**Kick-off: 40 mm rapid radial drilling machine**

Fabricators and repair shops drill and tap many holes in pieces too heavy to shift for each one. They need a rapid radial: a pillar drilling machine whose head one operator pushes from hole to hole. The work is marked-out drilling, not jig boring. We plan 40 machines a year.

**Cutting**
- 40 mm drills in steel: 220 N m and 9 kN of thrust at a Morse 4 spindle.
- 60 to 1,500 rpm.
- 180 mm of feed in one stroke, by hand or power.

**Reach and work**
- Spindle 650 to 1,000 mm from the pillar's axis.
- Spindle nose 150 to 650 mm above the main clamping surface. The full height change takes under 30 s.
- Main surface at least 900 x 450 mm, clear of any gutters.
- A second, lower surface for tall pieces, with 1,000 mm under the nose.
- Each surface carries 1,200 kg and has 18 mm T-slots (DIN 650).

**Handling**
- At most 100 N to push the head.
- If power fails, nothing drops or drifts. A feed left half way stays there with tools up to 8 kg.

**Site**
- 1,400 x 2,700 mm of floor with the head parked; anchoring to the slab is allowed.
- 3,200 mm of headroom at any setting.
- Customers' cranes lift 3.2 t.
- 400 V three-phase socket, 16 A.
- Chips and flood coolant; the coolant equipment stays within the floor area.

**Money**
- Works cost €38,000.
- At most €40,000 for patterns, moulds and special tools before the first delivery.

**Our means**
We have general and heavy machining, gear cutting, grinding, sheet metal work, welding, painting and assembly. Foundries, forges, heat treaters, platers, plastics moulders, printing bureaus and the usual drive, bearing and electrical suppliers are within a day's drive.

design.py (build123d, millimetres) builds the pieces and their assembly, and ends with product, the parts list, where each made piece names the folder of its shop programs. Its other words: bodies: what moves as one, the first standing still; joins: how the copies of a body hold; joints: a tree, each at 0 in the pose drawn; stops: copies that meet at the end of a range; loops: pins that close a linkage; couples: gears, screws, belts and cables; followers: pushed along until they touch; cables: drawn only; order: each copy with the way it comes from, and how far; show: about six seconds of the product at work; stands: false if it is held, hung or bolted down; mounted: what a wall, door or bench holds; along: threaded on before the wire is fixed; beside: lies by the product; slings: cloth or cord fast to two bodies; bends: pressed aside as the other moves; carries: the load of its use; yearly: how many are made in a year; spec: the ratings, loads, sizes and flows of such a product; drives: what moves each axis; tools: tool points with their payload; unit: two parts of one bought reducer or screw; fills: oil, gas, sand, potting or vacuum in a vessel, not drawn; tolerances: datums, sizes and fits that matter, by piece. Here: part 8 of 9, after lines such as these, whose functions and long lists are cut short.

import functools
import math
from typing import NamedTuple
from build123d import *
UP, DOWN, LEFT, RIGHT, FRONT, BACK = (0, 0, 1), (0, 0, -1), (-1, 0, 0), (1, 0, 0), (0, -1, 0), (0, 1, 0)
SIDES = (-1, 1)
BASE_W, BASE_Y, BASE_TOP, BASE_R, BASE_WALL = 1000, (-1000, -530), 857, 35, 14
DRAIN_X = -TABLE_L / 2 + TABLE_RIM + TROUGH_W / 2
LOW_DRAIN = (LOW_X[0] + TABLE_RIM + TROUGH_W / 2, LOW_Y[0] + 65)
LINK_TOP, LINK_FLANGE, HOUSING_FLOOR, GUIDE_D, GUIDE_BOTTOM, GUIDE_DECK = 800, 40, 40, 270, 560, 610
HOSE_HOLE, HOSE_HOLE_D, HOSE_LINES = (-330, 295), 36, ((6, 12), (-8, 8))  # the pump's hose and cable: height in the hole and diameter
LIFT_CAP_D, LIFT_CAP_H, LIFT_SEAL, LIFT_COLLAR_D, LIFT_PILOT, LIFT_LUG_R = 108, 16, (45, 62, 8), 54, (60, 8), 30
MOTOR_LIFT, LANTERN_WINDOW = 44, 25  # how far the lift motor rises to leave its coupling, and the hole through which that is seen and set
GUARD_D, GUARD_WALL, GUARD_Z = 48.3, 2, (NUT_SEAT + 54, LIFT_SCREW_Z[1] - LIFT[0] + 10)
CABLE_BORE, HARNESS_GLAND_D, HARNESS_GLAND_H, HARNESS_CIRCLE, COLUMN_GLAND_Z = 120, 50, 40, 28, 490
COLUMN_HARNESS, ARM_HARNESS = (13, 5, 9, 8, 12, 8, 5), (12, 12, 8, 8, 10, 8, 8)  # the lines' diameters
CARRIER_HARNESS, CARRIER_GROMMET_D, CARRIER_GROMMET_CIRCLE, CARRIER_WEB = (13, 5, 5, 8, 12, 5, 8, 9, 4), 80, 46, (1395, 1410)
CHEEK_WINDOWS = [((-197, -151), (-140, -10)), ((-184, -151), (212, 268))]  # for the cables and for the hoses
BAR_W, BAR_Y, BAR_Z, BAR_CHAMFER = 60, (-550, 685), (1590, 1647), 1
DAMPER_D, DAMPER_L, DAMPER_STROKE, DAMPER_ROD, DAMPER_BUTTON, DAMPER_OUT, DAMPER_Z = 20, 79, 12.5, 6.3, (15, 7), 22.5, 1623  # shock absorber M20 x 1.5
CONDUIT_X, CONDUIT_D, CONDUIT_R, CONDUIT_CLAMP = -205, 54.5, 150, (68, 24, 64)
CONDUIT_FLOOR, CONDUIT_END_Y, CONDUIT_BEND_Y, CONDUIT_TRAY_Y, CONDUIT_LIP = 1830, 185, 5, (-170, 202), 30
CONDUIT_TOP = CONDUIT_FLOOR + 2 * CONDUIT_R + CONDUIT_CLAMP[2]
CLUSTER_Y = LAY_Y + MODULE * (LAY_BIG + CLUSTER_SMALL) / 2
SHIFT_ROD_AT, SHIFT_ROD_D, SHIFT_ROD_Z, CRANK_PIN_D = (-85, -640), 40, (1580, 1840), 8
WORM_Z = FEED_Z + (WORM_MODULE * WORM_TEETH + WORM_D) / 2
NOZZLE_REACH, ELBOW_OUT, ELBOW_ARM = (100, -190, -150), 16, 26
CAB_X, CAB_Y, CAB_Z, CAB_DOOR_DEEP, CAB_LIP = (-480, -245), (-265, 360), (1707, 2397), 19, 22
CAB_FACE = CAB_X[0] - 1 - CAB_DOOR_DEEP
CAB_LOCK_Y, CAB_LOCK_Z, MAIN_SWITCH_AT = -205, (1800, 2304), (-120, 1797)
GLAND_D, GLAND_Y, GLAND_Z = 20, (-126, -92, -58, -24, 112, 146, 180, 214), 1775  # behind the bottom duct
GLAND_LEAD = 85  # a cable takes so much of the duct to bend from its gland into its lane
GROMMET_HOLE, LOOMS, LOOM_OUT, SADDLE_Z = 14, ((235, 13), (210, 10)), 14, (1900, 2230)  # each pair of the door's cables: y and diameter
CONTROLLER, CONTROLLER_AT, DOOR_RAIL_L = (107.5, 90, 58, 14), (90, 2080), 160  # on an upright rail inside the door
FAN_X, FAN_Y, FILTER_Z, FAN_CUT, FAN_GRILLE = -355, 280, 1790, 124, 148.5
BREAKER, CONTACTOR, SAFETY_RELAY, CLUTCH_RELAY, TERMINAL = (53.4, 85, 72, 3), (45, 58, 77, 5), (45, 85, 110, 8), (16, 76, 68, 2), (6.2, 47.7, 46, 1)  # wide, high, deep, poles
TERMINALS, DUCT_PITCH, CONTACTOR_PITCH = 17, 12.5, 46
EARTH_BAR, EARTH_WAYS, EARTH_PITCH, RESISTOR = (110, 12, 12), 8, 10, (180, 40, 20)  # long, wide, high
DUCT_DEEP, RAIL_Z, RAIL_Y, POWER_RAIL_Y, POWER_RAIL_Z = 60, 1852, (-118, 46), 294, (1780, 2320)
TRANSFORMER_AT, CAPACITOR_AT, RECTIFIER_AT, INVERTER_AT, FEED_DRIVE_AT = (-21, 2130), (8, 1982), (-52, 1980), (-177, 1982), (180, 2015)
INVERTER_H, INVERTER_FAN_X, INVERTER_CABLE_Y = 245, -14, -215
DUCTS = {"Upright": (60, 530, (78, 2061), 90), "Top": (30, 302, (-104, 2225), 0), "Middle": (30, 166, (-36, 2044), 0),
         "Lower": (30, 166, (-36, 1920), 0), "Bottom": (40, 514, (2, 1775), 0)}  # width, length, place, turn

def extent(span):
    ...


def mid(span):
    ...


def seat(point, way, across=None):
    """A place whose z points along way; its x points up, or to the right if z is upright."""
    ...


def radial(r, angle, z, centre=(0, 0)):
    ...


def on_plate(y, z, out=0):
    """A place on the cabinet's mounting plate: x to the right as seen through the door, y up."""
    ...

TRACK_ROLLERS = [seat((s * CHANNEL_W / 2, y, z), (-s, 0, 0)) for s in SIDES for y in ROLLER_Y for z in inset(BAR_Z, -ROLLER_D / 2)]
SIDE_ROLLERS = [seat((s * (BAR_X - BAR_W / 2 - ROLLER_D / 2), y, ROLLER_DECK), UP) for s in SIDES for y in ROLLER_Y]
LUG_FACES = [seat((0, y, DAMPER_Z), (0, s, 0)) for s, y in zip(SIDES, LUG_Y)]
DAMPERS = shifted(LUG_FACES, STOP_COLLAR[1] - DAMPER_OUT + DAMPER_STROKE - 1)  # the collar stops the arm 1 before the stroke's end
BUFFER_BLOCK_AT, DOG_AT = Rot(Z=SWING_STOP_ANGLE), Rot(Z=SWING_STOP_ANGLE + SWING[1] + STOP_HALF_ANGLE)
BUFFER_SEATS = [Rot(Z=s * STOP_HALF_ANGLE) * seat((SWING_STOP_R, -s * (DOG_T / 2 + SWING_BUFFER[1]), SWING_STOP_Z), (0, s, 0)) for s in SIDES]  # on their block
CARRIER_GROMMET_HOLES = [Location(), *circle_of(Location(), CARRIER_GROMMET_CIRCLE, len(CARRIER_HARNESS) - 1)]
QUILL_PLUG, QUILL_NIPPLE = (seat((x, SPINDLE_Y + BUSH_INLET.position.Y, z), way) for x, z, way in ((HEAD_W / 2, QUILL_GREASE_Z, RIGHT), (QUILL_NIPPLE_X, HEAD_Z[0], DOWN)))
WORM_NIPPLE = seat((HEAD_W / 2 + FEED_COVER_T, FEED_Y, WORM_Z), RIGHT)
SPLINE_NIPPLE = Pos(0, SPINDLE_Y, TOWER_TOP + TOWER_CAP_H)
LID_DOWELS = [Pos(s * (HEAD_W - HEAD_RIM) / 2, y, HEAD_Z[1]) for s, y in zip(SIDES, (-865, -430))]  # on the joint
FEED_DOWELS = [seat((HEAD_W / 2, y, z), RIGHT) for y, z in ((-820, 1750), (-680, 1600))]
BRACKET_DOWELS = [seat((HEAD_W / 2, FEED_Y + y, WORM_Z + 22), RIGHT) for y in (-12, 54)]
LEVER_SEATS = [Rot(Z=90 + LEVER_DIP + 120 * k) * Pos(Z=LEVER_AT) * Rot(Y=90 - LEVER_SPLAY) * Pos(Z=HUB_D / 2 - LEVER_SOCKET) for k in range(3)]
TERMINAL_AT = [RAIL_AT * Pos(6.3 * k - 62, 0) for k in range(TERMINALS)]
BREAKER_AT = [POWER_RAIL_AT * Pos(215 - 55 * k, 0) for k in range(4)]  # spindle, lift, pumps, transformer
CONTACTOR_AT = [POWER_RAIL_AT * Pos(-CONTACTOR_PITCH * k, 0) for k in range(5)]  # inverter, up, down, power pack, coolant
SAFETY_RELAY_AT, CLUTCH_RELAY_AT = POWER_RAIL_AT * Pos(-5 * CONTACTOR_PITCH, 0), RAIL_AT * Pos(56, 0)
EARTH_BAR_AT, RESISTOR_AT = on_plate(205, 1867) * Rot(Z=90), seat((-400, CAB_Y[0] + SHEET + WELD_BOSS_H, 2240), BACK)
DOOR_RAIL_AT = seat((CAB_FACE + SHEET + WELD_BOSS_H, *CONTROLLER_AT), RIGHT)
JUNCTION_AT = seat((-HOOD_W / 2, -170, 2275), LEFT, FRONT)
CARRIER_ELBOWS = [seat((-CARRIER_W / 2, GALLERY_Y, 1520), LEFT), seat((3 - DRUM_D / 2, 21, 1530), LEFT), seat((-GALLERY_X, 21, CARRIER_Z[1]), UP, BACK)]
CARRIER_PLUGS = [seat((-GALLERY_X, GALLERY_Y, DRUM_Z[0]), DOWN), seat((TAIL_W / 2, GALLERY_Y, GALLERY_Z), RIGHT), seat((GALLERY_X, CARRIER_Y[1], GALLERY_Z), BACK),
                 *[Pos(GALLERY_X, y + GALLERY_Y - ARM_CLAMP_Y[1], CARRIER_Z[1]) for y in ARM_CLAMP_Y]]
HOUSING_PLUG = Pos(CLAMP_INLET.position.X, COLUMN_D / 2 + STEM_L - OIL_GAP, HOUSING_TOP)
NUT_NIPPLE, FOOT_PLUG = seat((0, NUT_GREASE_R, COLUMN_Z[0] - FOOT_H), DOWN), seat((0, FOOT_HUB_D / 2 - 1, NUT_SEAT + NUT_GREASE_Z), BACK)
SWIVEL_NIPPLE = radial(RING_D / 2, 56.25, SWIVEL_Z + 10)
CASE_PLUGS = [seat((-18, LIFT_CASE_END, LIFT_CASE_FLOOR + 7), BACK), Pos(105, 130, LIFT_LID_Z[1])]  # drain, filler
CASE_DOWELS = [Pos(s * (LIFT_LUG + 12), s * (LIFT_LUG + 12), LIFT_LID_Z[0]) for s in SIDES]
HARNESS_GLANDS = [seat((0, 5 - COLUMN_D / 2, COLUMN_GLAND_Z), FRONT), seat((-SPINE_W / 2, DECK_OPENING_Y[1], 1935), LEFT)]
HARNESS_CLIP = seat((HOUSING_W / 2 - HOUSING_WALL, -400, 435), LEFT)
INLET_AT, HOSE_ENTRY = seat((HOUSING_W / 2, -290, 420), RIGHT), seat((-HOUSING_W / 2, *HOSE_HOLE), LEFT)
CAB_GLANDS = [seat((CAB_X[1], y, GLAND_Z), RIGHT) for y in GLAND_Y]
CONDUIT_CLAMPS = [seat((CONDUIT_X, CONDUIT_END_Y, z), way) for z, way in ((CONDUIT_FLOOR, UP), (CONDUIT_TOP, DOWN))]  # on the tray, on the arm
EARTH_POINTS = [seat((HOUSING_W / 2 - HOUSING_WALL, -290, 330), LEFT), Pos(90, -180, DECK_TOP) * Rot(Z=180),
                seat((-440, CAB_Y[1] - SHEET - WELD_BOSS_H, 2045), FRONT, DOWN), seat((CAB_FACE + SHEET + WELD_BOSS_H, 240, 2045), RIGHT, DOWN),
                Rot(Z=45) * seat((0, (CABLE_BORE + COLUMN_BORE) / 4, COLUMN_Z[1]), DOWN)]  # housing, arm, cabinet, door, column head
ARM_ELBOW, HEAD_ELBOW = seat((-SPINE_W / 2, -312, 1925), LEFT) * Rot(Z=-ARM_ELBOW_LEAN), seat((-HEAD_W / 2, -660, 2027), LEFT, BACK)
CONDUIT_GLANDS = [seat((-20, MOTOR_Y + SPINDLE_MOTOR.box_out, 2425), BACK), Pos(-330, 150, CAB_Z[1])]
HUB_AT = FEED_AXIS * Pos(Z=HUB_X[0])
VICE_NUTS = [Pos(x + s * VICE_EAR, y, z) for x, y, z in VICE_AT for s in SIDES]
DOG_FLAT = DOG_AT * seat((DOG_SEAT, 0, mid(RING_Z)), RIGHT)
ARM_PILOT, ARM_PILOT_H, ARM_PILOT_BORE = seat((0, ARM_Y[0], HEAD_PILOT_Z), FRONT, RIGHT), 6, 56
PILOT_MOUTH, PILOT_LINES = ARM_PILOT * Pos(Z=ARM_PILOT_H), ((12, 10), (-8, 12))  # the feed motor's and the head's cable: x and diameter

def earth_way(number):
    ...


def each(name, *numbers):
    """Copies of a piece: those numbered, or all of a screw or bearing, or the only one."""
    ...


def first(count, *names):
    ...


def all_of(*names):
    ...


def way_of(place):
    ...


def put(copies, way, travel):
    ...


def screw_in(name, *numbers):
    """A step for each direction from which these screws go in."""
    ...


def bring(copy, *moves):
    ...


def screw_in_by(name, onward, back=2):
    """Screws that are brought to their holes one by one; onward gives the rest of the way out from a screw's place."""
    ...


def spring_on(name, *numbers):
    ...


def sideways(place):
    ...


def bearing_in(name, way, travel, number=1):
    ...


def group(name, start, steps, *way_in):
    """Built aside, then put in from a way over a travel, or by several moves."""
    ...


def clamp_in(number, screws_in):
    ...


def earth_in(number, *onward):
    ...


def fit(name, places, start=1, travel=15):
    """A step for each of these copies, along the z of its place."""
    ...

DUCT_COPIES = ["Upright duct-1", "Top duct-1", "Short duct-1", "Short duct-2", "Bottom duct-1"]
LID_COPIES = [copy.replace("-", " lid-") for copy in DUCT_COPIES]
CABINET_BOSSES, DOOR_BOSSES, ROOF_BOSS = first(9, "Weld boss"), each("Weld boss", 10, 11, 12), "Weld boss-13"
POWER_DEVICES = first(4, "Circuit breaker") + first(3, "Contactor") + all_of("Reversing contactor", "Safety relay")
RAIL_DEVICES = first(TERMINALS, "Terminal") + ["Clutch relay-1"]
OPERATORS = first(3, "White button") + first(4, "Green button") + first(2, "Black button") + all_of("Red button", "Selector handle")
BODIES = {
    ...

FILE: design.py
    "main switch": ["Main switch handle-1"],
    "stop button": ["Emergency stop button-1"],
    "cock handle": ["Cock handle-1"],
    "vice jaw": ["Vice jaw-1"],
    "vice spindle": ["Vice spindle-1", "Vice crank-1"],
}

PRESSED = [
    *[(copy, "Base-1") for copy in first(4, "Dowel")], *[(copy, "Head-1") for copy in first(4, "Head dowel")], ("Lift shaft seal-1", "Lift bearing cap-1"),
    *[(copy, "Low table stand-1") for copy in each("Dowel", 5, 6)], ("Dowel-7", "Arm-1"), *[(copy, "Lift gear case-1") for copy in first(2, "Case dowel")],
    ("Quill wiper-1", "Quill bush-1"), ("Sleeve seal-1", "Quill bush-1"), ("Nose seal-1", "Nose cap-1"), ("Input seal-1", "Motor stool-1"),
    ("Drift seal-1", "Quill-1"), *[(copy, "Worm bracket-1") for copy in each("Head dowel", 5, 6)],
    *[(copy, "Worm wheel guard-1") for copy in first(2, "Guard insert")],
    ("Arm grommet-1", "Arm-1"), ("Housing grommet-1", "Column housing-1"), *[(copy, "Mounting plate-1") for copy in first(8, "Plate grommet")],
    ("Column wiper-1", "Column housing-1"), ("Carrier grommet-1", "Carrier-1"),
    ("Motor coupling-1", "Input shaft-1"), ("Cluster axle-1", "Head-1"), ("Drill chuck-1", "Spindle-1"),
    ("Bull gear-1", "Drive sleeve-1"), ("Lay wheel-1", "Lay shaft-1"), ("Cluster wheel-1", "Cluster hub-1"), ("Cluster bearing-1", "Cluster hub-1"),
    ("Cluster bearing-2", "Cluster hub-1"), ("Crank pin-1", "Shift crank-1"), ("Knob pin-1", "Shift crank-1"), ("Wheel pin-1", "Feed shaft-1"), ("Hub pin-1", "Feed shaft-1"),
    *[(copy, f"{shaft}-1") for name, shaft in (
        ("Lift thrust bearing", "Lift screw"), ("Lift bearing", "Lift screw"), ("Pinion bearing", "Lift pinion"), ("Nose bearing", "Spindle"), ("Top bearing", "Spindle"),
        ("Sleeve bearing", "Drive sleeve"), ("Lay bearing", "Lay shaft"), ("Input foot bearing", "Input shaft"), ("Input bearing", "Input shaft"),
        ("Feed bearing", "Feed shaft"), ("Worm bearing", "Feed worm")) for copy in each(f"{name} inner")],
    *[(copy, "Quill-1") for copy in all_of("Nose bearing outer", "Top bearing outer")], ("Lift thrust bearing outer-1", "Lift gear case-1"), ("Lift case end cap-1", "Lift gear case-1"),
]
WELDED = [  # MAG, stitched on sheet
    ("Cowl top-1", "Motor cowl-1"), (ROOF_BOSS, "Cabinet roof-1"), *zip(first(2, "Bracket ledge"), first(2, "Cabinet bracket")),
    *[("Cabinet-1", copy) for copy in CABINET_BOSSES + first(2, "Hinge plate") + all_of("Cabinet floor", "Cabinet roof", "Conduit tray")],
    *[(copy, "Cabinet door-1") for copy in DOOR_BOSSES], *[(copy, "Hood right side-1") for copy in first(6, "Weld nut")],
    *[(copy, "Coolant tank-1") for copy in (*first(2, "Tank end"), "Tank weir-1")], *[(copy, "Hood-1") for copy in all_of("Hood left side", "Hood right side")],
    *[(copy, "Cabinet door-1") for copy in first(2, "Cabinet hinge socket")], *[(copy, "Base door-1") for copy in first(2, "Door hinge socket")],
]
SNAPPED = [("Cabinet fan-1", "Cabinet roof-1"), ("Air filter-1", "Cabinet-1"),
           ("Depth display-1", "Control panel-1"), ("Coolant pipe-1", "Pipe clip-1"), ("Coolant pipe-1", "Pipe clip-2"), *zip(LID_COPIES, DUCT_COPIES),
           *[(copy, "Terminal rail-1") for copy in RAIL_DEVICES], *[(copy, "Power rail-1") for copy in POWER_DEVICES], ("Controller-1", "Door rail-1")]

BY_THE_FRONT, BY_THE_WINDOW, BY_THE_HATCH = ((-200, 0, 0), (0, -400, 0)), (300, 0, 0), (0, 560, 0)
BY_THE_DOOR = ((0, 40, 0), (-150, 0, 0))
ORDER = [
    {"put": ["Column housing-1"]},
    put("Supply inlet", RIGHT, 45), *screw_in("Inlet screw"), *earth_in(1, *BY_THE_FRONT), bring("Harness clip-1", *BY_THE_FRONT), *screw_in_by("Harness clip screw", lambda place: BY_THE_FRONT),
    put("Housing grommet", LEFT, 20),
    *fit("Oilway plug", [HOUSING_PLUG]), put(each("Grease nipple", 1, 7), BACK, 15), put("Banjo", BACK, 15), put("Banjo screw", BACK, 40),
    bring("Limit sensor-2", (32, 0, 0), BY_THE_HATCH), bring("Sensor nut-3", (35, 0, 0), BY_THE_HATCH), put("Sensor plug", RIGHT, 20),
    *group("lift gearbox", "Lift gear case-1", [
        bearing_in("Lift thrust bearing", UP, 60), put("Lift wheel", UP, 60), *fit("Case dowel", CASE_DOWELS, travel=20),
        put("Lift case lid", UP, 30), *fit("Oil plug", CASE_PLUGS), put("Oil sight glass", BACK, 15),
        *group("lantern", "Lift lantern-1", [
            *group("pinion", "Lift pinion-1", [bearing_in("Pinion bearing", UP, 100)], DOWN, 100), bearing_in("Pinion bearing", UP, 110, 2),
            put("Pinion circlip", UP, 100), bring("Pinion key-1", (0, 8, 0), (0, 0, 90)), put("Safety coupling", UP, 90)], UP, 60),
        *screw_in_by("Lantern screw", sideways), put("Sensor stand", UP, 10), *screw_in("Sensor stand screw"),
        put(["Limit sensor-1"], RIGHT, 60), put(["Sensor nut-1"], LEFT, 15), put(["Sensor nut-2"], RIGHT, 50)], (0, 0, LIFT_PILOT[1] + 2), BY_THE_HATCH),
    *screw_in_by("Lift case screw", lambda place: [(0, 0, 220), BY_THE_HATCH]),

    *group("lift screw", "Lift screw-1", [bearing_in("Lift bearing", UP, 640), put("Lift wheel key", BACK, 10)], UP, 950), put("Lift case end cap", DOWN, HOUSING_FLOOR),
    *group("lift cap", "Lift bearing cap-1", [put("Lift shaft seal", UP, 10)], UP, 900), *screw_in("Lift cap screw"),
    put("Column wiper", UP, 20), put("Column bellows", UP, 20), *screw_in("Bellows foot screw"),
    *group("column", "Column foot-1", [
        put("Lift nut", DOWN, 140), *screw_in("Lift nut screw"), put("Safety nut", DOWN, 80), put(first(2, "Shoulder screw"), DOWN, 80),
        put("Wear sensor", UP, 80), put(["Sensor nut-6"], UP, 40), put("Screw guard", UP, 10),
        *fit("Oilway plug", [FOOT_PLUG], 2), *fit("Grease nipple", [NUT_NIPPLE], 2), put("Column", UP, 600), *screw_in("Column foot screw")], UP, 1000),
    put("Guide key", LEFT, 240), *screw_in("Guide key screw"), put(["Harness gland-1"], FRONT, 450),
    {"put": all_of("Lift motor case", "Lift motor shaft"), "path": [[0, 0, MOTOR_LIFT], list(BY_THE_HATCH)]}, *screw_in_by("Lift motor screw", lambda place: [*sideways(place), BY_THE_HATCH]),
    put(each("Dowel", 3, 4), FRONT, 25), put("Base", FRONT, 100), put("Housing screw", FRONT, 200), put(first(4, "Levelling foot"), DOWN, 40),
    *[step for k in range(2) for step in clamp_in(k + 1, screw_in("Column clamp screw", *range(4 * k + 1, 4 * k + 5)))],
    put("Hatch cover", BACK, 20), *screw_in("Hatch screw"),
    *group("column head", "Column head-1", earth_in(5), UP, 20), *screw_in("Column head screw"), *screw_in_by("Bellows top screw", lambda place: [Plane(place).x_dir * 400]),
    put("Stop dog", way_of(DOG_FLAT), 20), *screw_in("Stop dog screw"),
    *fit("Grease nipple", [SWIVEL_NIPPLE], 3),
    put(all_of("Swivel bearing outer", "Swivel bearing inner"), UP, 40), *screw_in("Swivel outer screw"),
    put("Chip apron", FRONT, 300), put("Apron band", FRONT, 300), *screw_in("Apron screw"),
    *group("carrier", "Carrier-1", [
        *group("swing stop", "Buffer block-1", fit("Swing buffer", [BUFFER_BLOCK_AT * place for place in BUFFER_SEATS]), DOWN, 20), *screw_in("Buffer block screw"),
        put("Carrier grommet", UP, 90),
        *fit("Oilway plug", CARRIER_PLUGS, 3), *fit("Elbow", CARRIER_ELBOWS),
        *[step for k in range(4) for step in clamp_in(k + 3, screw_in("Carrier clamp screw", *range(4 * k + 1, 4 * k + 5)))],
        *[put([f"{name} stud-{k + 1}", f"{name}-{k + 1}"], way_of(place), 42)
          for name, places in (("Roller", TRACK_ROLLERS), ("Side roller", SIDE_ROLLERS)) for k, place in enumerate(places)],
        *[put([f"Shock absorber {part}-{k + 1}" for part in ("body", "rod")], way_of(place), DAMPER_L) for k, place in enumerate(DAMPERS)], *fit("Stop collar", LUG_FACES, travel=40),
        put(each("Roller nut", 1, 2, 3, 4), LEFT, 60), put(each("Roller nut", 5, 6, 7, 8), RIGHT, 60)], UP, 200),
    *screw_in("Swivel inner screw"),
    *group("arm", "Arm-1", [put(first(2, "Guide bar"), DOWN, 20), *screw_in("Guide bar screw"), put("Arm grommet", FRONT, 20), put(["Dowel-7"], FRONT, 25)], FRONT, 975),
    *[put(each(name, k, k + 2), way, 30) for name in ("Way wiper", "Wiper plate") for k, way in ((1, LEFT), (2, RIGHT))], *screw_in("Wiper screw"),
    *[bring(copy, (0, 0, -extent(BAR_Z) - 10), (BASE_W, 0, 0)) for copy in first(2, "Arm stop")],
    *screw_in_by("Arm stop screw", lambda place: [(BASE_W, 0, 0)], 40),
    *group("head", "Head-1", [
        *group("quill bush", "Quill bush-1", [put("Quill wiper", DOWN, 10), put("Sleeve seal", UP, 15)], DOWN, 420),
        *fit("Oilway plug", [QUILL_PLUG], 8), *fit("Grease nipple", [QUILL_NIPPLE], 4),
        put("Cluster axle", UP, 200), put("Work lamp", DOWN, 40), *fit("Head dowel", LID_DOWELS + FEED_DOWELS, travel=20), put(["Oil plug-3", "Oil sight glass-2"], RIGHT, 15),
        put("Gear oil pump", UP, 240), put("Oil pump screw", UP, 250),
        bring("Junction box-2", (0, -30, 0), (0, 0, 60), BY_THE_WINDOW), *screw_in_by("Head box screw", lambda place: [(0, -30, 60), BY_THE_WINDOW]),
        *group("range sensor", "Sensor stand-2", [put(["Limit sensor-3"], FRONT, 60), put(["Sensor nut-4"], BACK, 15), put(["Sensor nut-5"], FRONT, 50)], (0, 0, 100), BY_THE_WINDOW),
        *screw_in_by("Range stand screw", lambda place: [(0, 0, 100), BY_THE_WINDOW]),
        {"put": all_of("Depth encoder case", "Depth encoder hub"), "path": [[20, 0, 0], [0, 0, 60], [0, -150, 0]]}, *screw_in("Encoder screw")], FRONT, 60),
    *screw_in_by("Head screw", lambda place: [(0, 0, WORM_Z - place.position.Z), BY_THE_WINDOW], 20), *group("shift rod", "Shift rod-1", [spring_on("Rod seal")], UP, 480),
    *group("lay shaft", "Lay shaft-1", [
        put("Lay wheel key", BACK, 10), put("Lay wheel", DOWN, 70), put("Lay wheel circlip", DOWN, 45), bearing_in("Lay bearing", DOWN, 20), bearing_in("Lay bearing", UP, 20, 2)], UP, 200),
    *group("cluster", "Cluster hub-1", [
        put(["Cluster bearing-1"], DOWN, 30), put(["Cluster bearing-2"], UP, 30), put("Cluster key", BACK, 12), put("Cluster wheel", UP, 50), put("Cluster circlip", UP, 35),
        put("Shift fork", Vector(SHIFT_ROD_AT[0], SHIFT_ROD_AT[1] - CLUSTER_Y).normalized(), 50)], UP, 180),
    put("Fork nut", UP, 100), put("Gear oil pipe", UP, 180),
    *group("input shaft", "Input shaft-1", [bearing_in("Input foot bearing", DOWN, 20), put("Input key", BACK, 40)], UP, 200),
    *group("lid", "Head lid-1", [
        bearing_in("Sleeve bearing", UP, 70), put("Outer spacer", UP, 50), put("Inner spacer", UP, 50), bearing_in("Sleeve bearing", UP, 40, 2),
        *group("drive sleeve", "Drive sleeve-1", [put("Bull gear key", BACK, 12), put("Bull gear", DOWN, 200), put("Bull gear circlip", DOWN, 170)], DOWN, 80),
        put("Sleeve lock nut", UP, 20), put("Breather plug", UP, 15)], UP, 340),
    *screw_in("Lid screw"), bearing_in("Input bearing", UP, 70), put("Input circlip", UP, 50),
    *group("motor stool", "Motor stool-1", [put("Input seal", UP, 120)], UP, 60), *screw_in("Stool screw"),
    put("Motor coupling", UP, 110),
    *group("range selector", "Knob boss-1", [
        *group("shift crank", "Shift crank-1", [put("Crank pin", RIGHT, 20)], RIGHT, 90), put("Range knob", LEFT, 45), put("Knob pin", BACK, 50), put("Detent plunger", UP, 30)], LEFT, 50),
    *screw_in("Knob boss screw"), put("Side gasket", LEFT, 20), put("Side cover", LEFT, 20), *screw_in("Side cover screw"),
    *group("quill", "Quill-1", [
        put("Drift seal", DOWN, 60), *group("spindle", "Spindle-1", [*[bearing_in("Nose bearing", UP, 640, k + 1) for k in range(3)], put("Spindle circlip", UP, 600)], DOWN, 640),
        *group("nose cap", "Nose cap-1", [put("Nose seal", DOWN, 10)], DOWN, 110), bearing_in("Top bearing", UP, 330), put("Spindle lock nut", UP, 320)], DOWN, 580),
    put("Quill key", RIGHT, 120), put("Tower cap", UP, 20), *screw_in("Tower screw"), *fit("Grease nipple", [SPLINE_NIPPLE], 6),
    *group("feed unit", "Feed housing-1", [
        *group("feed shaft", "Feed shaft-1", [
            put("Encoder key", UP, 10), *group("guard", "Worm wheel guard-1", [put(first(2, "Guard insert"), RIGHT, 15)], RIGHT, 120),
            *group("worm wheel", "Worm wheel-1", [put(all_of("Armature carrier", "Clutch armature"), RIGHT, 10), *screw_in("Clutch screw")], RIGHT, 120),
            put(all_of("Feed clutch", "Clutch coil"), RIGHT, 100), bearing_in("Feed bearing", RIGHT, 60, 2)], LEFT, 60),
        *screw_in("Coil screw"), *screw_in("Guard screw"),
        *group("worm drive", "Worm bracket-1", [
            *group("worm", "Feed worm-1", [bearing_in("Worm bearing", FRONT, 15), bearing_in("Worm bearing", BACK, 60, 2), put("Worm key", DOWN, 6)], BACK, 160),
            put("Worm spacer", BACK, 60), put(all_of("Feed motor case", "Feed motor shaft"), BACK, 45),
            *screw_in_by("Feed motor screw", lambda place: [(0, 0, 6 * (place.position.Z - WORM_Z))])], UP, 40),
        *screw_in("Worm bracket screw"), *fit("Head dowel", BRACKET_DOWELS, 5, 32)], RIGHT, 360),
    *screw_in("Feed housing screw"), put(first(2, "Pad screw"), FRONT, 15),
    bearing_in("Feed bearing", LEFT, 110), put("Balancer key", UP, 10), put(all_of("Balancer case", "Balancer hub"), LEFT, 100), *screw_in("Balancer screw"),
    put("Depth wheel", LEFT, 70), put("Wheel pin", UP, 60),
    *group("feed hub", "Feed hub-1", [put(first(3, "Friction spring"), LEFT, 35), put(first(3, "Friction plug"), LEFT, 12)], RIGHT, 45),
    put("Hub pin", UP, 80), *fit("Grease nipple", [WORM_NIPPLE], 5),
    *[put([f"{name}-{k + 1}"], way_of(HUB_AT * place), 25) for name in ("Feed lever", "Lever knob") for k, place in enumerate(LEVER_SEATS)],
    put("Grip", LEFT, 20), put("Name plate", FRONT, 5),
    *group("panel", "Control panel-1", [
        put(first(12, "Switch bezel"), FRONT, 20), put([*OPERATORS, "Emergency stop button-1"], FRONT, 30), put(first(12, "Contact block"), BACK, 20), put("Depth display", FRONT, 40)], FRONT, 60),
    *screw_in("Panel screw"),
    put("Hydraulic power pack", UP, 20), *screw_in("Power pack screw"), put("Pressure switch", LEFT, 15), put("Pressure gauge", RIGHT, 15),
    *earth_in(2), put("Arm gland", LEFT, 15),
    *group("hood", "Hood-1", [put("Hood left side", LEFT, 10), *group("hood side", "Hood right side-1", [put(first(6, "Weld nut"), LEFT, 10)], RIGHT, 10), put("Grommet", LEFT, 10),
                              put("Junction box", LEFT, 10), *screw_in("Junction box screw"), put(first(2, "Junction box nut"), RIGHT, 10)], UP, 360), *screw_in("Hood screw"),
    put("Service cover", RIGHT, 10), *screw_in("Service cover screw"),
    *group("conduit arm", "Conduit arm-1", [put(["Conduit clamp-2"], DOWN, 10), *screw_in("Conduit clamp screw", 3, 4)], LEFT, 10), *screw_in("Conduit arm screw"),
    put("Coolant solenoid valve", LEFT, 35), *screw_in("Solenoid screw"), *fit("Elbow", [ARM_ELBOW, HEAD_ELBOW], 4),
    put(all_of("Spindle motor case", "Spindle motor shaft"), UP, 70), *screw_in_by("Spindle motor screw", lambda place: [(2 * place.position.X, 0, 0)]),
    *group("cowl", "Motor cowl-1", [put("Cowl top", UP, 10)], UP, 400), *screw_in("Cowl screw"),
    put(first(2, "Pipe clip"), LEFT, 10), *screw_in("Pipe clip screw"), put("Coolant pipe", LEFT, 30), put(all_of("Coolant cock", "Cock handle"), DOWN, 15),
    *[step for k, way in ((1, FRONT), (2, BACK)) for step in group(f"bracket {k}", f"Cabinet bracket-{k}", [put([f"Bracket ledge-{k}"], [-v for v in way], 10)], way, 20)],
    *screw_in("Bracket screw"),
    *group("cabinet", "Cabinet-1", [put(first(6, "Weld boss"), LEFT, 20), *[bring(copy, (0, -40, 0), (-100, 0, 0)) for copy in CABINET_BOSSES[8:] + first(2, "Hinge plate")],
                                    *[bring(copy, *BY_THE_DOOR) for copy in CABINET_BOSSES[6:8]],
                                    put("Cabinet floor", DOWN, 30), put("Cabinet roof", UP, 30), bring(ROOF_BOSS, (0, 60, -60), (-200, 0, 0)), put("Conduit tray", RIGHT, 10),
                                    put(first(8, "Cable gland"), RIGHT, 15), put(first(8, "Cable gland nut"), LEFT, 240), *earth_in(3, (0, -20, 0), (-100, 0, 0)),
                                    put("Conduit clamp", UP, 35), *screw_in("Conduit clamp screw", 1, 2)], LEFT, 200),
    *screw_in_by("Cabinet screw", lambda place: [(0, mid(CAB_Y) - place.position.Y, 100), (-250, 0, 0)]),
    put(["Conduit gland-1"], BACK, 15), put(["Conduit gland-2"], UP, 15), bring("Gland nut-1", (0, 0, -60), (-250, 0, 0)),
    *group("mounting plate", "Mounting plate-1", [
        put(first(8, "Plate grommet"), RIGHT, 10),
        *[put([copy], LEFT, 10) for copy in DUCT_COPIES], *screw_in("Duct screw"), put("Terminal rail", LEFT, 10), *screw_in("Rail screw"),
        *[step for device, name in (("Control transformer", "Transformer"), ("Capacitor", "Capacitor"), ("Rectifier", "Rectifier"), ("Feed drive", "Feed drive"), ("Inverter", "Inverter"), ("Earth bar", "Earth bar"))
          for step in (put(device, LEFT, 10), *screw_in(f"{name} screw"))],
        put(RAIL_DEVICES[::2], LEFT, 20), put(RAIL_DEVICES[1::2], LEFT, 20), *[put([copy], LEFT, 10) for copy in LID_COPIES]], (-15, 0, 0), (0, 25, 0), (-240, 0, 0)),
    *screw_in("Plate screw"), put("Power rail", LEFT, 240), *screw_in("Power rail screw"), put(POWER_DEVICES, LEFT, 240),
    bring("Braking resistor-1", *BY_THE_DOOR), *screw_in_by("Resistor screw", lambda place: BY_THE_DOOR), put("Cabinet fan", UP, 80), put("Air filter", BACK, 25),
    *group("cabinet door", "Cabinet door-1", [
        put(DOOR_BOSSES, RIGHT, 20), put(first(2, "Cabinet hinge socket"), BACK, 10), *earth_in(4), put(["Door seal-1", *first(2, "Cable clamp")], RIGHT, 20),
        put("Door rail", RIGHT, 20), *screw_in("Door rail screw"), put("Controller", RIGHT, 20),
        *[put([f"Lock housing-{k}", f"Lock insert-{k}"], LEFT, 30) for k in (1, 2)],
        put(first(2, "Lock housing nut"), RIGHT, 30), put(first(2, "Lock cam"), RIGHT, 15),
        put(all_of("Main switch front", "Main switch handle"), LEFT, 20), put("Main switch body", RIGHT, 20)], (0, 16, 0), (-100, 0, 0)),
    *[bring(copy, (0, 0, -25), (0, 400, 0)) for copy in first(2, "Cabinet hinge pin")], *screw_in("Cabinet hinge screw"),
    *group("tank", "Coolant tank-1", [put([*first(2, "Tank end"), "Tank weir-1"], UP, 230), put("Suction strainer", UP, 230)], (0, 0, 70), (0, -450, 0)),
    put(each("Dowel", 1, 2), UP, 25), put("Table", UP, 30), *screw_in_by("Table screw", lambda place: [(-place.position.X, 0, -380), (0, -500, 0)]),
    put("Tool tray", FRONT, 20), *screw_in("Tray screw"),
    *group("base door", "Base door-1", [
        put(first(2, "Door hinge socket"), LEFT, 10), put("Chart plate", FRONT, 5), put(all_of("Latch housing", "Latch knob"), FRONT, 40),
        put("Latch nut", BACK, 40), put("Latch cam", BACK, 15)], (-20, 0, 0), (0, -100, 0)),
    *[bring(copy, (0, 0, -25), (0, -150, 0)) for copy in first(2, "Door hinge pin")], *screw_in("Door hinge screw"),
    *group("low table", "Low table stand-1", [put(each("Dowel", 5, 6), UP, 25), put("Low table", UP, 30), *screw_in("Low table screw")], BACK, 100),
    put(first(2, "Drain hose tail"), DOWN, 20), put(first(2, "Drain sieve"), UP, 50), put("Drip bin", LEFT, 400),
    put("Coolant pump", LEFT, 200), put(all_of("Suction pipe", "Delivery pipe"), UP, 20), put("Suction elbow", UP, 20),
    *[bring(f"T-nut-{k + 1}", ((DRAIN_X, LOW_DRAIN[0])[k // 2] - VICE_NUTS[k].position.X, 0, 0), (0, 0, 80)) for k in (1, 0, 3, 2)],
    put(each("T-nut", 5, 6), UP, 300), put(first(2, "Clamping stud"), LEFT, 40),
    *[put([f"Vice {part}-{k}" for part in ("body", "jaw", "spindle")], UP, 30) for k in (1, 2)], put("Vice screw", UP, 160), put("Vice crank", FRONT, 30),
    put("Drill chuck", DOWN, 125),
]


def at(body, place, out=0, sense=1):
    """A point of a line, so far along the z of a place, running that way or against it."""
    return [body, list((place * Pos(Z=out)).position), [sense * v for v in way_of(place)]]


def outlet(body, elbow, sense=1):
    return at(body, elbow * seat((ELBOW_ARM, 0, ELBOW_OUT), RIGHT), 0, sense)


def via(body, point, way):
    return [body, list(point), list(way)]


def line(d, finish, *through):
    return {"d": d, "finish": finish, "through": list(through)}


def run(body, radius, *corners):
    """The points of a line that runs through these corners, which are rounded."""
    points = [Vector(corner) for corner in corners]
    legs = [b - a for a, b in zip(points, points[1:])]
    through = [via(body, points[0], legs[0].normalized())]
    for k, (before, after) in enumerate(zip(legs, legs[1:]), 1):
        most = min(before.length * (0.95 if k == 1 else 0.48), after.length * (0.95 if k == len(legs) - 1 else 0.48))
        reach = min(radius * math.tan(math.radians(before.get_angle(after)) / 2), most)
        through += [via(body, points[k] + leg.normalized() * s * reach, leg.normalized()) for s, leg in zip(SIDES, (before, after))]
    return [*through, via(body, points[-1], legs[-1].normalized())]


def spot(place, out=0):
    return (place * Pos(Z=out)).position


def gland_hole(gland, number):
    """Hole 0 is the middle one; the others count round from the top."""
    return gland * Rot(Z=60 * (number - 1)) * Pos(HARNESS_CIRCLE / 2 * bool(number), 0)


LOOP_BOTTOM, LOOP_Y, COLUMN_LANE_Y, OVER_THE_RAIL, STRIPPED = 160, -270, -47, 125, 26
CABLE_LANES, LANE_R, LANE_Z = {0: 270, 1: 310, 2: 246, 3: 226, 6: 292}, 33, (COLUMN_GLAND_Z + 200, GUARD_Z[1] + 20)  # each cable's angle round the screw guard, by its hole in the gland
HOSE_LANES, COIL_R, COIL_START, COIL_PITCH, COIL_TURNS = {4: 530, 5: 560}, 56, 340, 350, 2  # where each hose begins to wind round the cables


def grommet_hole(number, z):
    return CARRIER_GROMMET_HOLES[number].position + (0, 0, z)


def beside_the_guard(angle):
    return [via("column", radial(LANE_R, angle, z).position, UP) for z in LANE_Z]


def hose_coil(z):
    """Two loose turns, which open to a radius of 73 and close to 48 as the carrier swings, so that the hose bends and does not twist."""
    slope = Vector(0, 2 * math.pi * COIL_R, COIL_PITCH).normalized()
    return [via("column", radial(COIL_R, COIL_START + 90 * k, z + COIL_PITCH * k / 4).position, slope.rotate(Axis.Z, COIL_START + 90 * k)) for k in range(4 * COIL_TURNS + 1)]


def up_the_column(hole, radius, start):
    """From these corners in the frame down through the clip, round the lift's hanging loop, and slack up the column."""
    mouth, clip = gland_hole(HARNESS_GLANDS[0], hole), spot(HARNESS_CLIP, HARNESS_CIRCLE / 2 + 7)
    x, _, z = mouth.position
    aside, span = Vector(x, z - COLUMN_GLAND_Z), Vector(clip.X, clip.Y - LOOP_Y)
    along = span.normalized()
    inward, lane = aside.dot(along), COLUMN_LANE_Y - aside.Y
    rising, falling = Vector(0, LOOP_Y) + aside, Vector(clip.X, clip.Y) + aside - along * 2 * inward
    inside = ([at("column", mouth, -14, -1), *hose_coil(HOSE_LANES[hole])] if hole in HOSE_LANES else
              [*run("column", 40, spot(mouth, -2), (x, lane, z), (x, lane, z + 60)), *beside_the_guard(CABLE_LANES[hole])])
    return [*run("frame", radius, *start, falling + (0, 0, Vector(start[-1]).Z), falling + (0, 0, LOOP_BOTTOM + span.length / 2)),
            via("frame", (rising + falling) / 2 + (0, 0, LOOP_BOTTOM + inward), -along),
            *run("column", 90, rising + (0, 0, z - 95), rising + (0, 0, z), spot(mouth, HARNESS_GLAND_H)), *inside]


def from_the_grommet(number, radius, *corners):
    """Up through a hole of the carrier's grommet to these corners."""
    return run("carrier", radius, grommet_hole(number, CARRIER_WEB[0]), grommet_hole(number, Vector(corners[0]).Z), *corners)


def through_the_column(hole, number, radius, start, end):
    """A cable in one length through a hole of the column's gland and one of the carrier's grommet."""
    return line(COLUMN_HARNESS[hole], SHEATH, *up_the_column(hole, radius, start), *from_the_grommet(number, radius, *end))


def abreast(y, corners):
    """The same way, so far aside, for lines that share a gland."""
    return [Vector(corner) + (0, y, 0) for corner in corners]


def rolling_bend(x=CONDUIT_X, outward=0):
    """The conduit's half turn, so far outside its middle line."""
    r, z = CONDUIT_R + outward, mid((CONDUIT_FLOOR, CONDUIT_TOP))
    return [via(body, (x, CONDUIT_BEND_Y - r * math.sin(turn), z - r * math.cos(turn)), (0, -math.cos(turn), math.sin(turn)))
            for body, angles in (("carrier", (0, 50)), ("arm", (130, 180))) for turn in map(math.radians, angles)]


def through_the_conduit(hole, radius, start, end):
    """From these corners on the carrier through the rolling conduit and the arm's gland to those in the arm."""
    mouth = gland_hole(HARNESS_GLANDS[1], hole)
    _, aside, rise = mouth.position - HARNESS_GLANDS[1].position
    (_, (x, _, low), _), *bend, (_, (_, _, high), _) = rolling_bend(CONDUIT_X + rise, aside)
    return [*run("carrier", radius, *start, (x, Vector(start[-1]).Y, low), (x, CONDUIT_BEND_Y, low)), *bend,
            *run("arm", 55, (x, CONDUIT_BEND_Y, high), (x, mouth.position.Y, high), (x, mouth.position.Y, mouth.position.Z), spot(mouth, HARNESS_GLAND_H)),
            *run("arm", radius, spot(mouth, -12), (Vector(end[0]).X, mouth.position.Y, mouth.position.Z), *end)]


def over_plate(*points):
    return [on_plate(*point).position for point in points]


def from_gland(number, out, rise, y):
    """From a gland of the cabinet along the bottom duct, so far out from the plate and over the duct's middle, to y."""
    start = GLAND_Y[number]
    lane = [(start + math.copysign(GLAND_LEAD, y - start), GLAND_Z + rise, out)] if abs(y - start) > 2 * GLAND_LEAD else []
    return [spot(CAB_GLANDS[number], 30), *over_plate((start, GLAND_Z, out), *lane, (y, GLAND_Z + rise, out))]


def from_the_well(number, level):
    """From the carrier's well through the window in its cheek to a gland of the cabinet."""
    x = mid(CHEEK_WINDOWS[0][0])
    return [(x + 70, GLAND_Y[number], level), (x, GLAND_Y[number], level), (x, GLAND_Y[number], GLAND_Z)]


def to_the_conduit(number, x, y):
    return [(x, GLAND_Y[number], GLAND_Z), (x, y, GLAND_Z)]


def pole(place, device, number, side):
    """The floor of a screw terminal on a rail device."""
    wide, high, deep, poles = device
    return place * Pos((number - (poles - 1) / 2) * wide / poles, side * 0.39 * high, 0.7 * deep - 5)


def to_pole(place, y, out):
    """Up the lane at y, in front of the power rail, to where the sheath ends over a terminal on it."""
    return [*over_plate((y, place.position.Z, out), (y, place.position.Z, OVER_THE_RAIL), (place.position.Y, place.position.Z, OVER_THE_RAIL)), spot(place, STRIPPED)]


def core(colour, *corners, d=2.5):
    return line(d, f"{colour} plastic", *run("carrier", 3 * d, *corners))


def fan_out(stripped, colours, places):
    """A cable's cores, from the end of its sheath to their terminals."""
    return [core(colour, stripped, spot(place, 14), place.position, d=2) for colour, place in zip(colours, places)]


def to_earth_bar(way, out):
    return [spot(EARTH_BAR_AT * earth_way(way), z) for z in (out, 0)]


def three_phases(contactor, way):
    """The ends of a motor's cable: three cores on its contactor, and the earth in its way of the bar."""
    poles = [pole(contactor, CONTACTOR, k, -1) for k in (1, 2, 3)]
    stripped, end = spot(poles[1], STRIPPED), to_earth_bar(way, 57)
    return [*fan_out(stripped, PHASES, poles), core(EARTH, stripped, *over_plate((252, stripped.Z, 64), (226, end[0].Z, 64)), *end, d=2)]


def link(colour, start, end, out, aside):
    """A core between two terminals on the power rail, laid so far out and aside."""
    shift = Vector(0, aside, 0)
    return core(colour, start.position, spot(start, out), spot(start, out) + shift, spot(end, out) + shift, spot(end, out), end.position)


def lug(number, out=0):
    return (EARTH_POINTS[number] * Pos(18 + out, 0, 3)).position


def over_the_hinge(k, saddle_z, start, end):
    """From these corners over the plate by a slack arch to the door, through its clamp at saddle_z, and to those (y, z, out) on it."""
    x, y, lane, out = CAB_FACE + LOOM_OUT, LOOMS[k][0], 315 - 15 * k, 190 - 20 * k
    _, z, depth = start[-1]
    return [*run("carrier", 40, *over_plate(*start, (lane, z, depth), (lane, z, out), (lane, saddle_z + 30, out))), via("carrier", (-465 + 10 * k, y + 40, saddle_z + 75 + 25 * k), FRONT),
            *run("cabinet door", 40, (x, y, saddle_z + 30), (x, y, end[0][1]), *[(x + out, y, z) for y, z, out in end])]


def to_main_switch(k):
    return over_the_hinge(k, SADDLE_Z[0], [(262, GLAND_Z - 10 + 20 * k, 46)], [(MAIN_SWITCH_AT[0] + 24, MAIN_SWITCH_AT[1] + 24 * k - 12, 0)])


def to_controller(k, start, colours):
    """The loom to the controller's near or far terminals, and its cores there."""
    y, z = CONTROLLER_AT[0] - 65 * SIDES[k], CONTROLLER_AT[1]
    loom = over_the_hinge(k, SADDLE_Z[1], start, [(y, z + DOOR_RAIL_L / 2 + 15, 0)] * k + [(y, z, 0), (y, z, 58)])
    poles = [pole(DOOR_RAIL_AT, CONTROLLER, number, SIDES[k]) for number in range(len(colours))]
    return [line(LOOMS[k][1], SHEATH, *loom), *[line(2, f"{colour} plastic", *run("cabinet door", 6, loom[-1][1], spot(place, 14), place.position)) for colour, place in zip(colours, poles)]]


def backward(through):
    return [[body, point, [-v for v in way]] for body, point, way in reversed(through)]


def wire(colour, start, end, *between):
    """A single core on the mounting plate, from one screw terminal to another."""
    return line(2.5, f"{colour} plastic", at("carrier", start), *[via("carrier", on_plate(*point).position, way) for point, way in between], at("carrier", end, 0, -1))


def terminal(number, side):
    return pole(TERMINAL_AT[number], TERMINAL, 0, side)


def to_terminal(number):
    """Out of the bottom duct to where the sheath ends, under a terminal."""
    y, z = tuple(terminal(number, -1).position)[1:]
    return over_plate((y, z - 30, 40), (y, z - 14, 62))


def on_terminals(under, *numbers):
    """The cores of a cable that ends under a terminal."""
    return fan_out(to_terminal(under)[-1], [EARTH if number == PE else CONTROL for number in numbers], [terminal(number, -1) for number in numbers])


def from_lower_duct(k, place):
    """A core of the controller's loom, through the nearest slot of the duct to a terminal under it."""
    y, z = DUCTS["Lower"][2]
    slot, out = y + DUCT_PITCH * (math.floor((place.position.Y - y) / DUCT_PITCH) + 0.5), 20 + 2 * k
    return core(CONTROL, *over_plate(LOOM_END, (LOOM_END[0] - 12, z, out), (slot, z, out), (slot, z - 22, out)), spot(place, 22), place.position, d=2)


def through_duct(name, slot):
    wide, _, (y, z), _ = DUCTS[name]
    return [((y - DUCT_PITCH * (slot + 0.5), z + s * (wide / 2 + 2), 40), DOWN) for s in (1, -1)]


PLATE_WIRES = [
    *[wire("#b01820", on_plate(*TRANSFORMER_AT) * Pos(18 + 12 * k, -42, 89), on_plate(*RECTIFIER_AT) * Pos(8.5 * s, 9, 21),
           ((TRANSFORMER_AT[0] - 19 - 12 * k, TRANSFORMER_AT[1] - 51, 108), DOWN), ((TRANSFORMER_AT[0] - 20 - 12 * k, TRANSFORMER_AT[1] - 59, 70), RIGHT),
           *through_duct("Middle", k)) for k, s in enumerate(SIDES)],
    *[wire("#1c4a9c", on_plate(*RECTIFIER_AT) * Pos(8.5 * s, -9, 21), on_plate(*CAPACITOR_AT) * Pos(-11 * s, 0, 66),
           ((RECTIFIER_AT[0] + 25, RECTIFIER_AT[1] - 18, 85 + 6 * s), BACK)) for s in SIDES],
    *[wire("#1c4a9c", on_plate(*CAPACITOR_AT) * Pos(11 * s, 0, 66), terminal(3 + 2 * s, 1),
           ((CAPACITOR_AT[0] - 11 * s, CAPACITOR_AT[1] - 18, 76), DOWN), *through_duct("Lower", s - 4)) for s in SIDES],
    *[wire("#1c4a9c", on_plate(*INVERTER_AT) * Pos(6, 25 * k, 178), terminal(TERMINALS - 2 - k, -1),
           ((INVERTER_AT[0] - 4 * k, INVERTER_AT[1] - 70, 190), DOWN), ((INVERTER_AT[0] + 60, RAIL_Z - 30 - 4 * k, 125), (0.7, 0.7, 0))) for k in range(4)],
]

BLACK, EARTH, NEUTRAL, CONTROL, HOSE = "#202124", "#7fa82a", "#6fb0e0", "#1c4a9c", "black rubber hose"
SHEATH, PHASES = "#6c7076 plastic", ("#6b4226", BLACK, "#8a8d90")
PE, MINUS, STOP, PLUS, BUS, LIMITS, CLUTCH_OUT, TO_INVERTER, WEAR = 0, (1, 2), (3, 4), (5, 6), (7, 8), (9, 10), 11, range(12, TERMINALS - 1), TERMINALS - 1  # the terminals' numbers
LOOM_END = (44, DUCTS["Lower"][2][1], 30)
LOOM_TERMINALS = [*[terminal(number, 1) for number in (MINUS[1], PLUS[1], *BUS, *LIMITS, *TO_INVERTER, WEAR)], pole(CLUTCH_RELAY_AT, CLUTCH_RELAY, 0, 1)]
TRANSFORMER, UPRIGHT_Y, TOP_DUCT_Z = on_plate(*TRANSFORMER_AT), DUCTS["Upright"][2][0], DUCTS["Top"][2][1]
MOTOR_LOOP = [at("arm", CONDUIT_GLANDS[0], 20), via("arm", (-40, 60, 2490), BACK), via("carrier", (-200, 400, 2520), LEFT), at("carrier", CONDUIT_GLANDS[1], 20, -1)]
OUTGOING = [pole(place, CONTACTOR, 2, -1) for place in CONTACTOR_AT]
SAFETY_IN, SAFETY_OUT = ([pole(SAFETY_RELAY_AT, SAFETY_RELAY, k, side) for k in range(4)] for side in SIDES)  # plus, both channels, minus; delayed plus, instant plus, reset, minus
INVERTER_ENABLE, FEED_ENABLE = ([pole(SAFETY_RELAY_AT, SAFETY_RELAY, k, -1) for k in pair] for pair in ((4, 5), (6, 7)))
FEEDBACK = [pole(SAFETY_RELAY_AT, SAFETY_RELAY, 6, 1), *[pole(place, CONTACTOR, 4, side) for place in CONTACTOR_AT for side in (1, -1)], pole(SAFETY_RELAY_AT, SAFETY_RELAY, 7, 1)]
COIL_FEEDS, COIL_RETURNS = ([pole(place, CONTACTOR, 0, side) for place in CONTACTOR_AT] for side in SIDES)
COIL_LOOM_END, SUPPLY_END = (286, 2080, 125), (246, GLAND_Z - 10, 46)  # the supply's earth and neutral leave it here, and its phases go on in a sleeve
BOX_BACK = spot(JUNCTION_AT)
CONDUIT_MOUTHS = [spot(place, CONDUIT_CLAMP[2] / 2) + (0, CONDUIT_CLAMP[1] / 2, 0) for place in CONDUIT_CLAMPS]

SUPPLY_POLES, TRANSFORMER_POLES = [pole(BREAKER_AT[3], BREAKER, k, -1) for k in range(3)], [pole(BREAKER_AT[3], BREAKER, k, 1) for k in range(2)]
PRIMARY, FEED_DRIVE_TOP = [TRANSFORMER * Pos(11 * s, 42, 89) for s in SIDES], FEED_DRIVE_AT[1] + 65

CABINET_WIRES = [
    line(10, SHEATH, *backward(to_main_switch(1)), *run("carrier", 20, *over_plate((258, GLAND_Z + 10, 44), (238, GLAND_Z + 10, 44), (243, 1840, 44)), *to_pole(SUPPLY_POLES[1], 243, 44))),
    *fan_out(spot(SUPPLY_POLES[1], STRIPPED), PHASES, SUPPLY_POLES),
    *[link(BLACK, pole(a, BREAKER, k, -1), pole(b, BREAKER, k, -1), 12, -5 - 4 * k) for a, b in zip(BREAKER_AT, BREAKER_AT[1:]) for k in range(3)],
    *[link(BLACK, pole(BREAKER_AT[b], BREAKER, k, 1), pole(CONTACTOR_AT[c], CONTACTOR, k + 1, 1), 10 + 4 * b, 14 + 4 * k) for b, c in ((0, 0), (1, 1), (2, 3)) for k in range(3)],
    *[link(BLACK, pole(CONTACTOR_AT[c], CONTACTOR, k + 1, 1), pole(CONTACTOR_AT[c + 1], CONTACTOR, k + 1, 1), 24, 4 + 3 * k) for c in (1, 3) for k in range(3)],
    *[link(BLACK, pole(CONTACTOR_AT[1], CONTACTOR, k + 1, -1), pole(CONTACTOR_AT[2], CONTACTOR, 3 - k, -1), 10, -4 - 3 * k) for k in range(3)],  # crossed, to lower
    *[end for way, number in enumerate((4, 3, 1, 0), 3) for end in three_phases(CONTACTOR_AT[number], way)],
    core("#6c7076", *reversed(to_pole(OUTGOING[0], 233, 15)),
         *over_plate((233, GLAND_Z + 11, 15), (INVERTER_CABLE_Y, GLAND_Z + 11, 15), (INVERTER_CABLE_Y, INVERTER_AT[1] - INVERTER_H / 2, 15)), d=8),
    line(11, SHEATH, at("arm", CONDUIT_GLANDS[0], -12), *MOTOR_LOOP, *run("carrier", 33, spot(CONDUIT_GLANDS[1]), spot(CONDUIT_GLANDS[1], -45), *over_plate(
        (UPRIGHT_Y, 2350, 30), (UPRIGHT_Y, TOP_DUCT_Z, 30), (INVERTER_CABLE_Y, TOP_DUCT_Z, 30), (INVERTER_CABLE_Y, INVERTER_AT[1] + INVERTER_H / 2, 30)))),  # in the conduit, to the spindle motor
    core(BLACK, spot(TRANSFORMER_POLES[1], STRIPPED), *over_plate((327, 2100, 100), (150, 2102, 100), (150, 2102, 42), (UPRIGHT_Y, 2102, 42), (UPRIGHT_Y, TOP_DUCT_Z - 5, 45),
                                                                 (TRANSFORMER_AT[0], TOP_DUCT_Z - 5, 45), (TRANSFORMER_AT[0], 2196, 45), (TRANSFORMER_AT[0], 2196, 108)), d=5),
    *fan_out(spot(TRANSFORMER_POLES[1], STRIPPED), PHASES, TRANSFORMER_POLES), *fan_out(spot(on_plate(TRANSFORMER_AT[0], 2196), 108), PHASES, PRIMARY),
    core(PHASES[0], *[spot(pole(CONTACTOR_AT[0], CONTACTOR, 3, -1), out) for out in (0, 45)], *over_plate((195, 2098, 100), (195, FEED_DRIVE_TOP, 100))),  # the feed drive's phase
    core(NEUTRAL, *over_plate(SUPPLY_END, (238, 1780, 35), (238, 2092, 35), (203, 2092, 70), (203, FEED_DRIVE_TOP, 70))),
    core(BLACK, *over_plate((212, FEED_DRIVE_TOP, 85), (212, CAB_Z[1] - 50, 93), (FAN_Y - 59.5, CAB_Z[1] - 50, 93)), d=5),
    *[core(CONTROL, terminal(a, 1).position, spot(terminal(a, 1), 16), spot(terminal(b, 1), 16), terminal(b, 1).position) for a, b in (MINUS, PLUS)],

    *[core(CONTROL, terminal(number, side).position, spot(terminal(number, side), 46 + 4 * k), spot(end, 30 + 4 * k), end.position)
      for number, k, side in ((PLUS[1], 1, 1), (MINUS[1], 0, -1), (CLUTCH_OUT, 1, -1)) for end in [pole(CLUTCH_RELAY_AT, CLUTCH_RELAY, k, side)]],
    line(5, SHEATH, *run("carrier", 15, *reversed(to_terminal(1)), *over_plate((terminal(1, -1).position.Y, GLAND_Z + 14, 40), (228, GLAND_Z + 14, 40)), *to_pole(SAFETY_IN[1], 228, 40))),
    *on_terminals(1, PLUS[0], *STOP, MINUS[0]), *fan_out(spot(SAFETY_IN[1], STRIPPED), [CONTROL] * 4, SAFETY_IN),
    core("#6c7076", *reversed(to_pole(INVERTER_ENABLE[0], 227, 24)), *over_plate((227, GLAND_Z + 4, 24), (INVERTER_CABLE_Y + 8, GLAND_Z + 4, 24),
                                                                                (INVERTER_CABLE_Y + 8, INVERTER_AT[1] - INVERTER_H / 2, 24)), d=4),  # the inverter's safe torque off
    core("#6c7076", *reversed(to_pole(FEED_ENABLE[0], 220, 90)), *over_plate((220, FEED_DRIVE_AT[1] - 65, 90)), d=4),  # the feed drive's
    *[end for pair in (INVERTER_ENABLE, FEED_ENABLE) for end in fan_out(spot(pair[0], STRIPPED), [CONTROL] * 2, pair)],
    *[link(CONTROL, a, b, 36, 6) for a, b in zip(FEEDBACK[::2], FEEDBACK[1::2])],
    core("#6c7076", *reversed(to_terminal(BUS[0])), *over_plate((terminal(BUS[0], -1).position.Y, GLAND_Z + 9, 46), (150, GLAND_Z + 9, 46), (150, FEED_DRIVE_AT[1] - 42, 46)), d=5),
    *on_terminals(BUS[0], *BUS, MINUS[1], PLUS[1]),  # the shielded field bus and the logic's 24 V, to the feed drive
    core("#6c7076", *[spot(RESISTOR_AT * Pos(-55, 0), out) for out in (RESISTOR[2], 50)], (*tuple(spot(RESISTOR_AT, 50))[:2], INVERTER_AT[1] + INVERTER_H / 2), d=7),
    *to_controller(0, [LOOM_END, (UPRIGHT_Y, *LOOM_END[1:]), (UPRIGHT_Y, 2116, 24), (135, 2116, 24), (135, 2122, 105)], [CONTROL] * len(LOOM_TERMINALS)),
    *[from_lower_duct(k, place) for k, place in enumerate(LOOM_TERMINALS)],
    *to_controller(1, [COIL_LOOM_END], [CONTROL] * (len(COIL_FEEDS) + 3)),
    *[core(CONTROL, *over_plate(COIL_LOOM_END, (284 + 3 * k, 2062, 116), (284 + 3 * k, place.position.Z, 116), (place.position.Y, place.position.Z, 116)), place.position, d=2)
      for k, place in enumerate(COIL_FEEDS + SAFETY_OUT[:3])],
    *[link(CONTROL, a, b, 30, 14) for a, b in zip(COIL_RETURNS, COIL_RETURNS[1:])], link(CONTROL, COIL_RETURNS[-1], SAFETY_OUT[3], 40, 14),
    core(EARTH, *over_plate(SUPPLY_END, (SUPPLY_END[0], 1812, 46)), *to_earth_bar(0, 45), d=4),
    core(EARTH, terminal(PE, -1).position, spot(terminal(PE, -1), 45), *over_plate((140, 1835, 70)), *to_earth_bar(1, 55), d=4),
    core(EARTH, *reversed(to_earth_bar(2, 130)), lug(2, 60), lug(2), d=4),
    core(EARTH, *over_plate((185, FEED_DRIVE_AT[1] - 65, 40), (185, 1925, 40)), *to_earth_bar(7, 33)),
    line(4, f"{EARTH} plastic", via("carrier", lug(2), DOWN), via("carrier", (lug(2, 25) + lug(3, 25)) / 2, FRONT), via("cabinet door", lug(3), UP)),
]

HOSE_WAY, PUMP_CABLE_WAY = (HOSE_ENTRY * Pos(rise, 0) for rise, _ in HOSE_LINES)
FEED_CABLE_WAY, HEAD_CABLE_WAY = (ARM_PILOT * Pos(x, 0) for x, _ in PILOT_LINES)
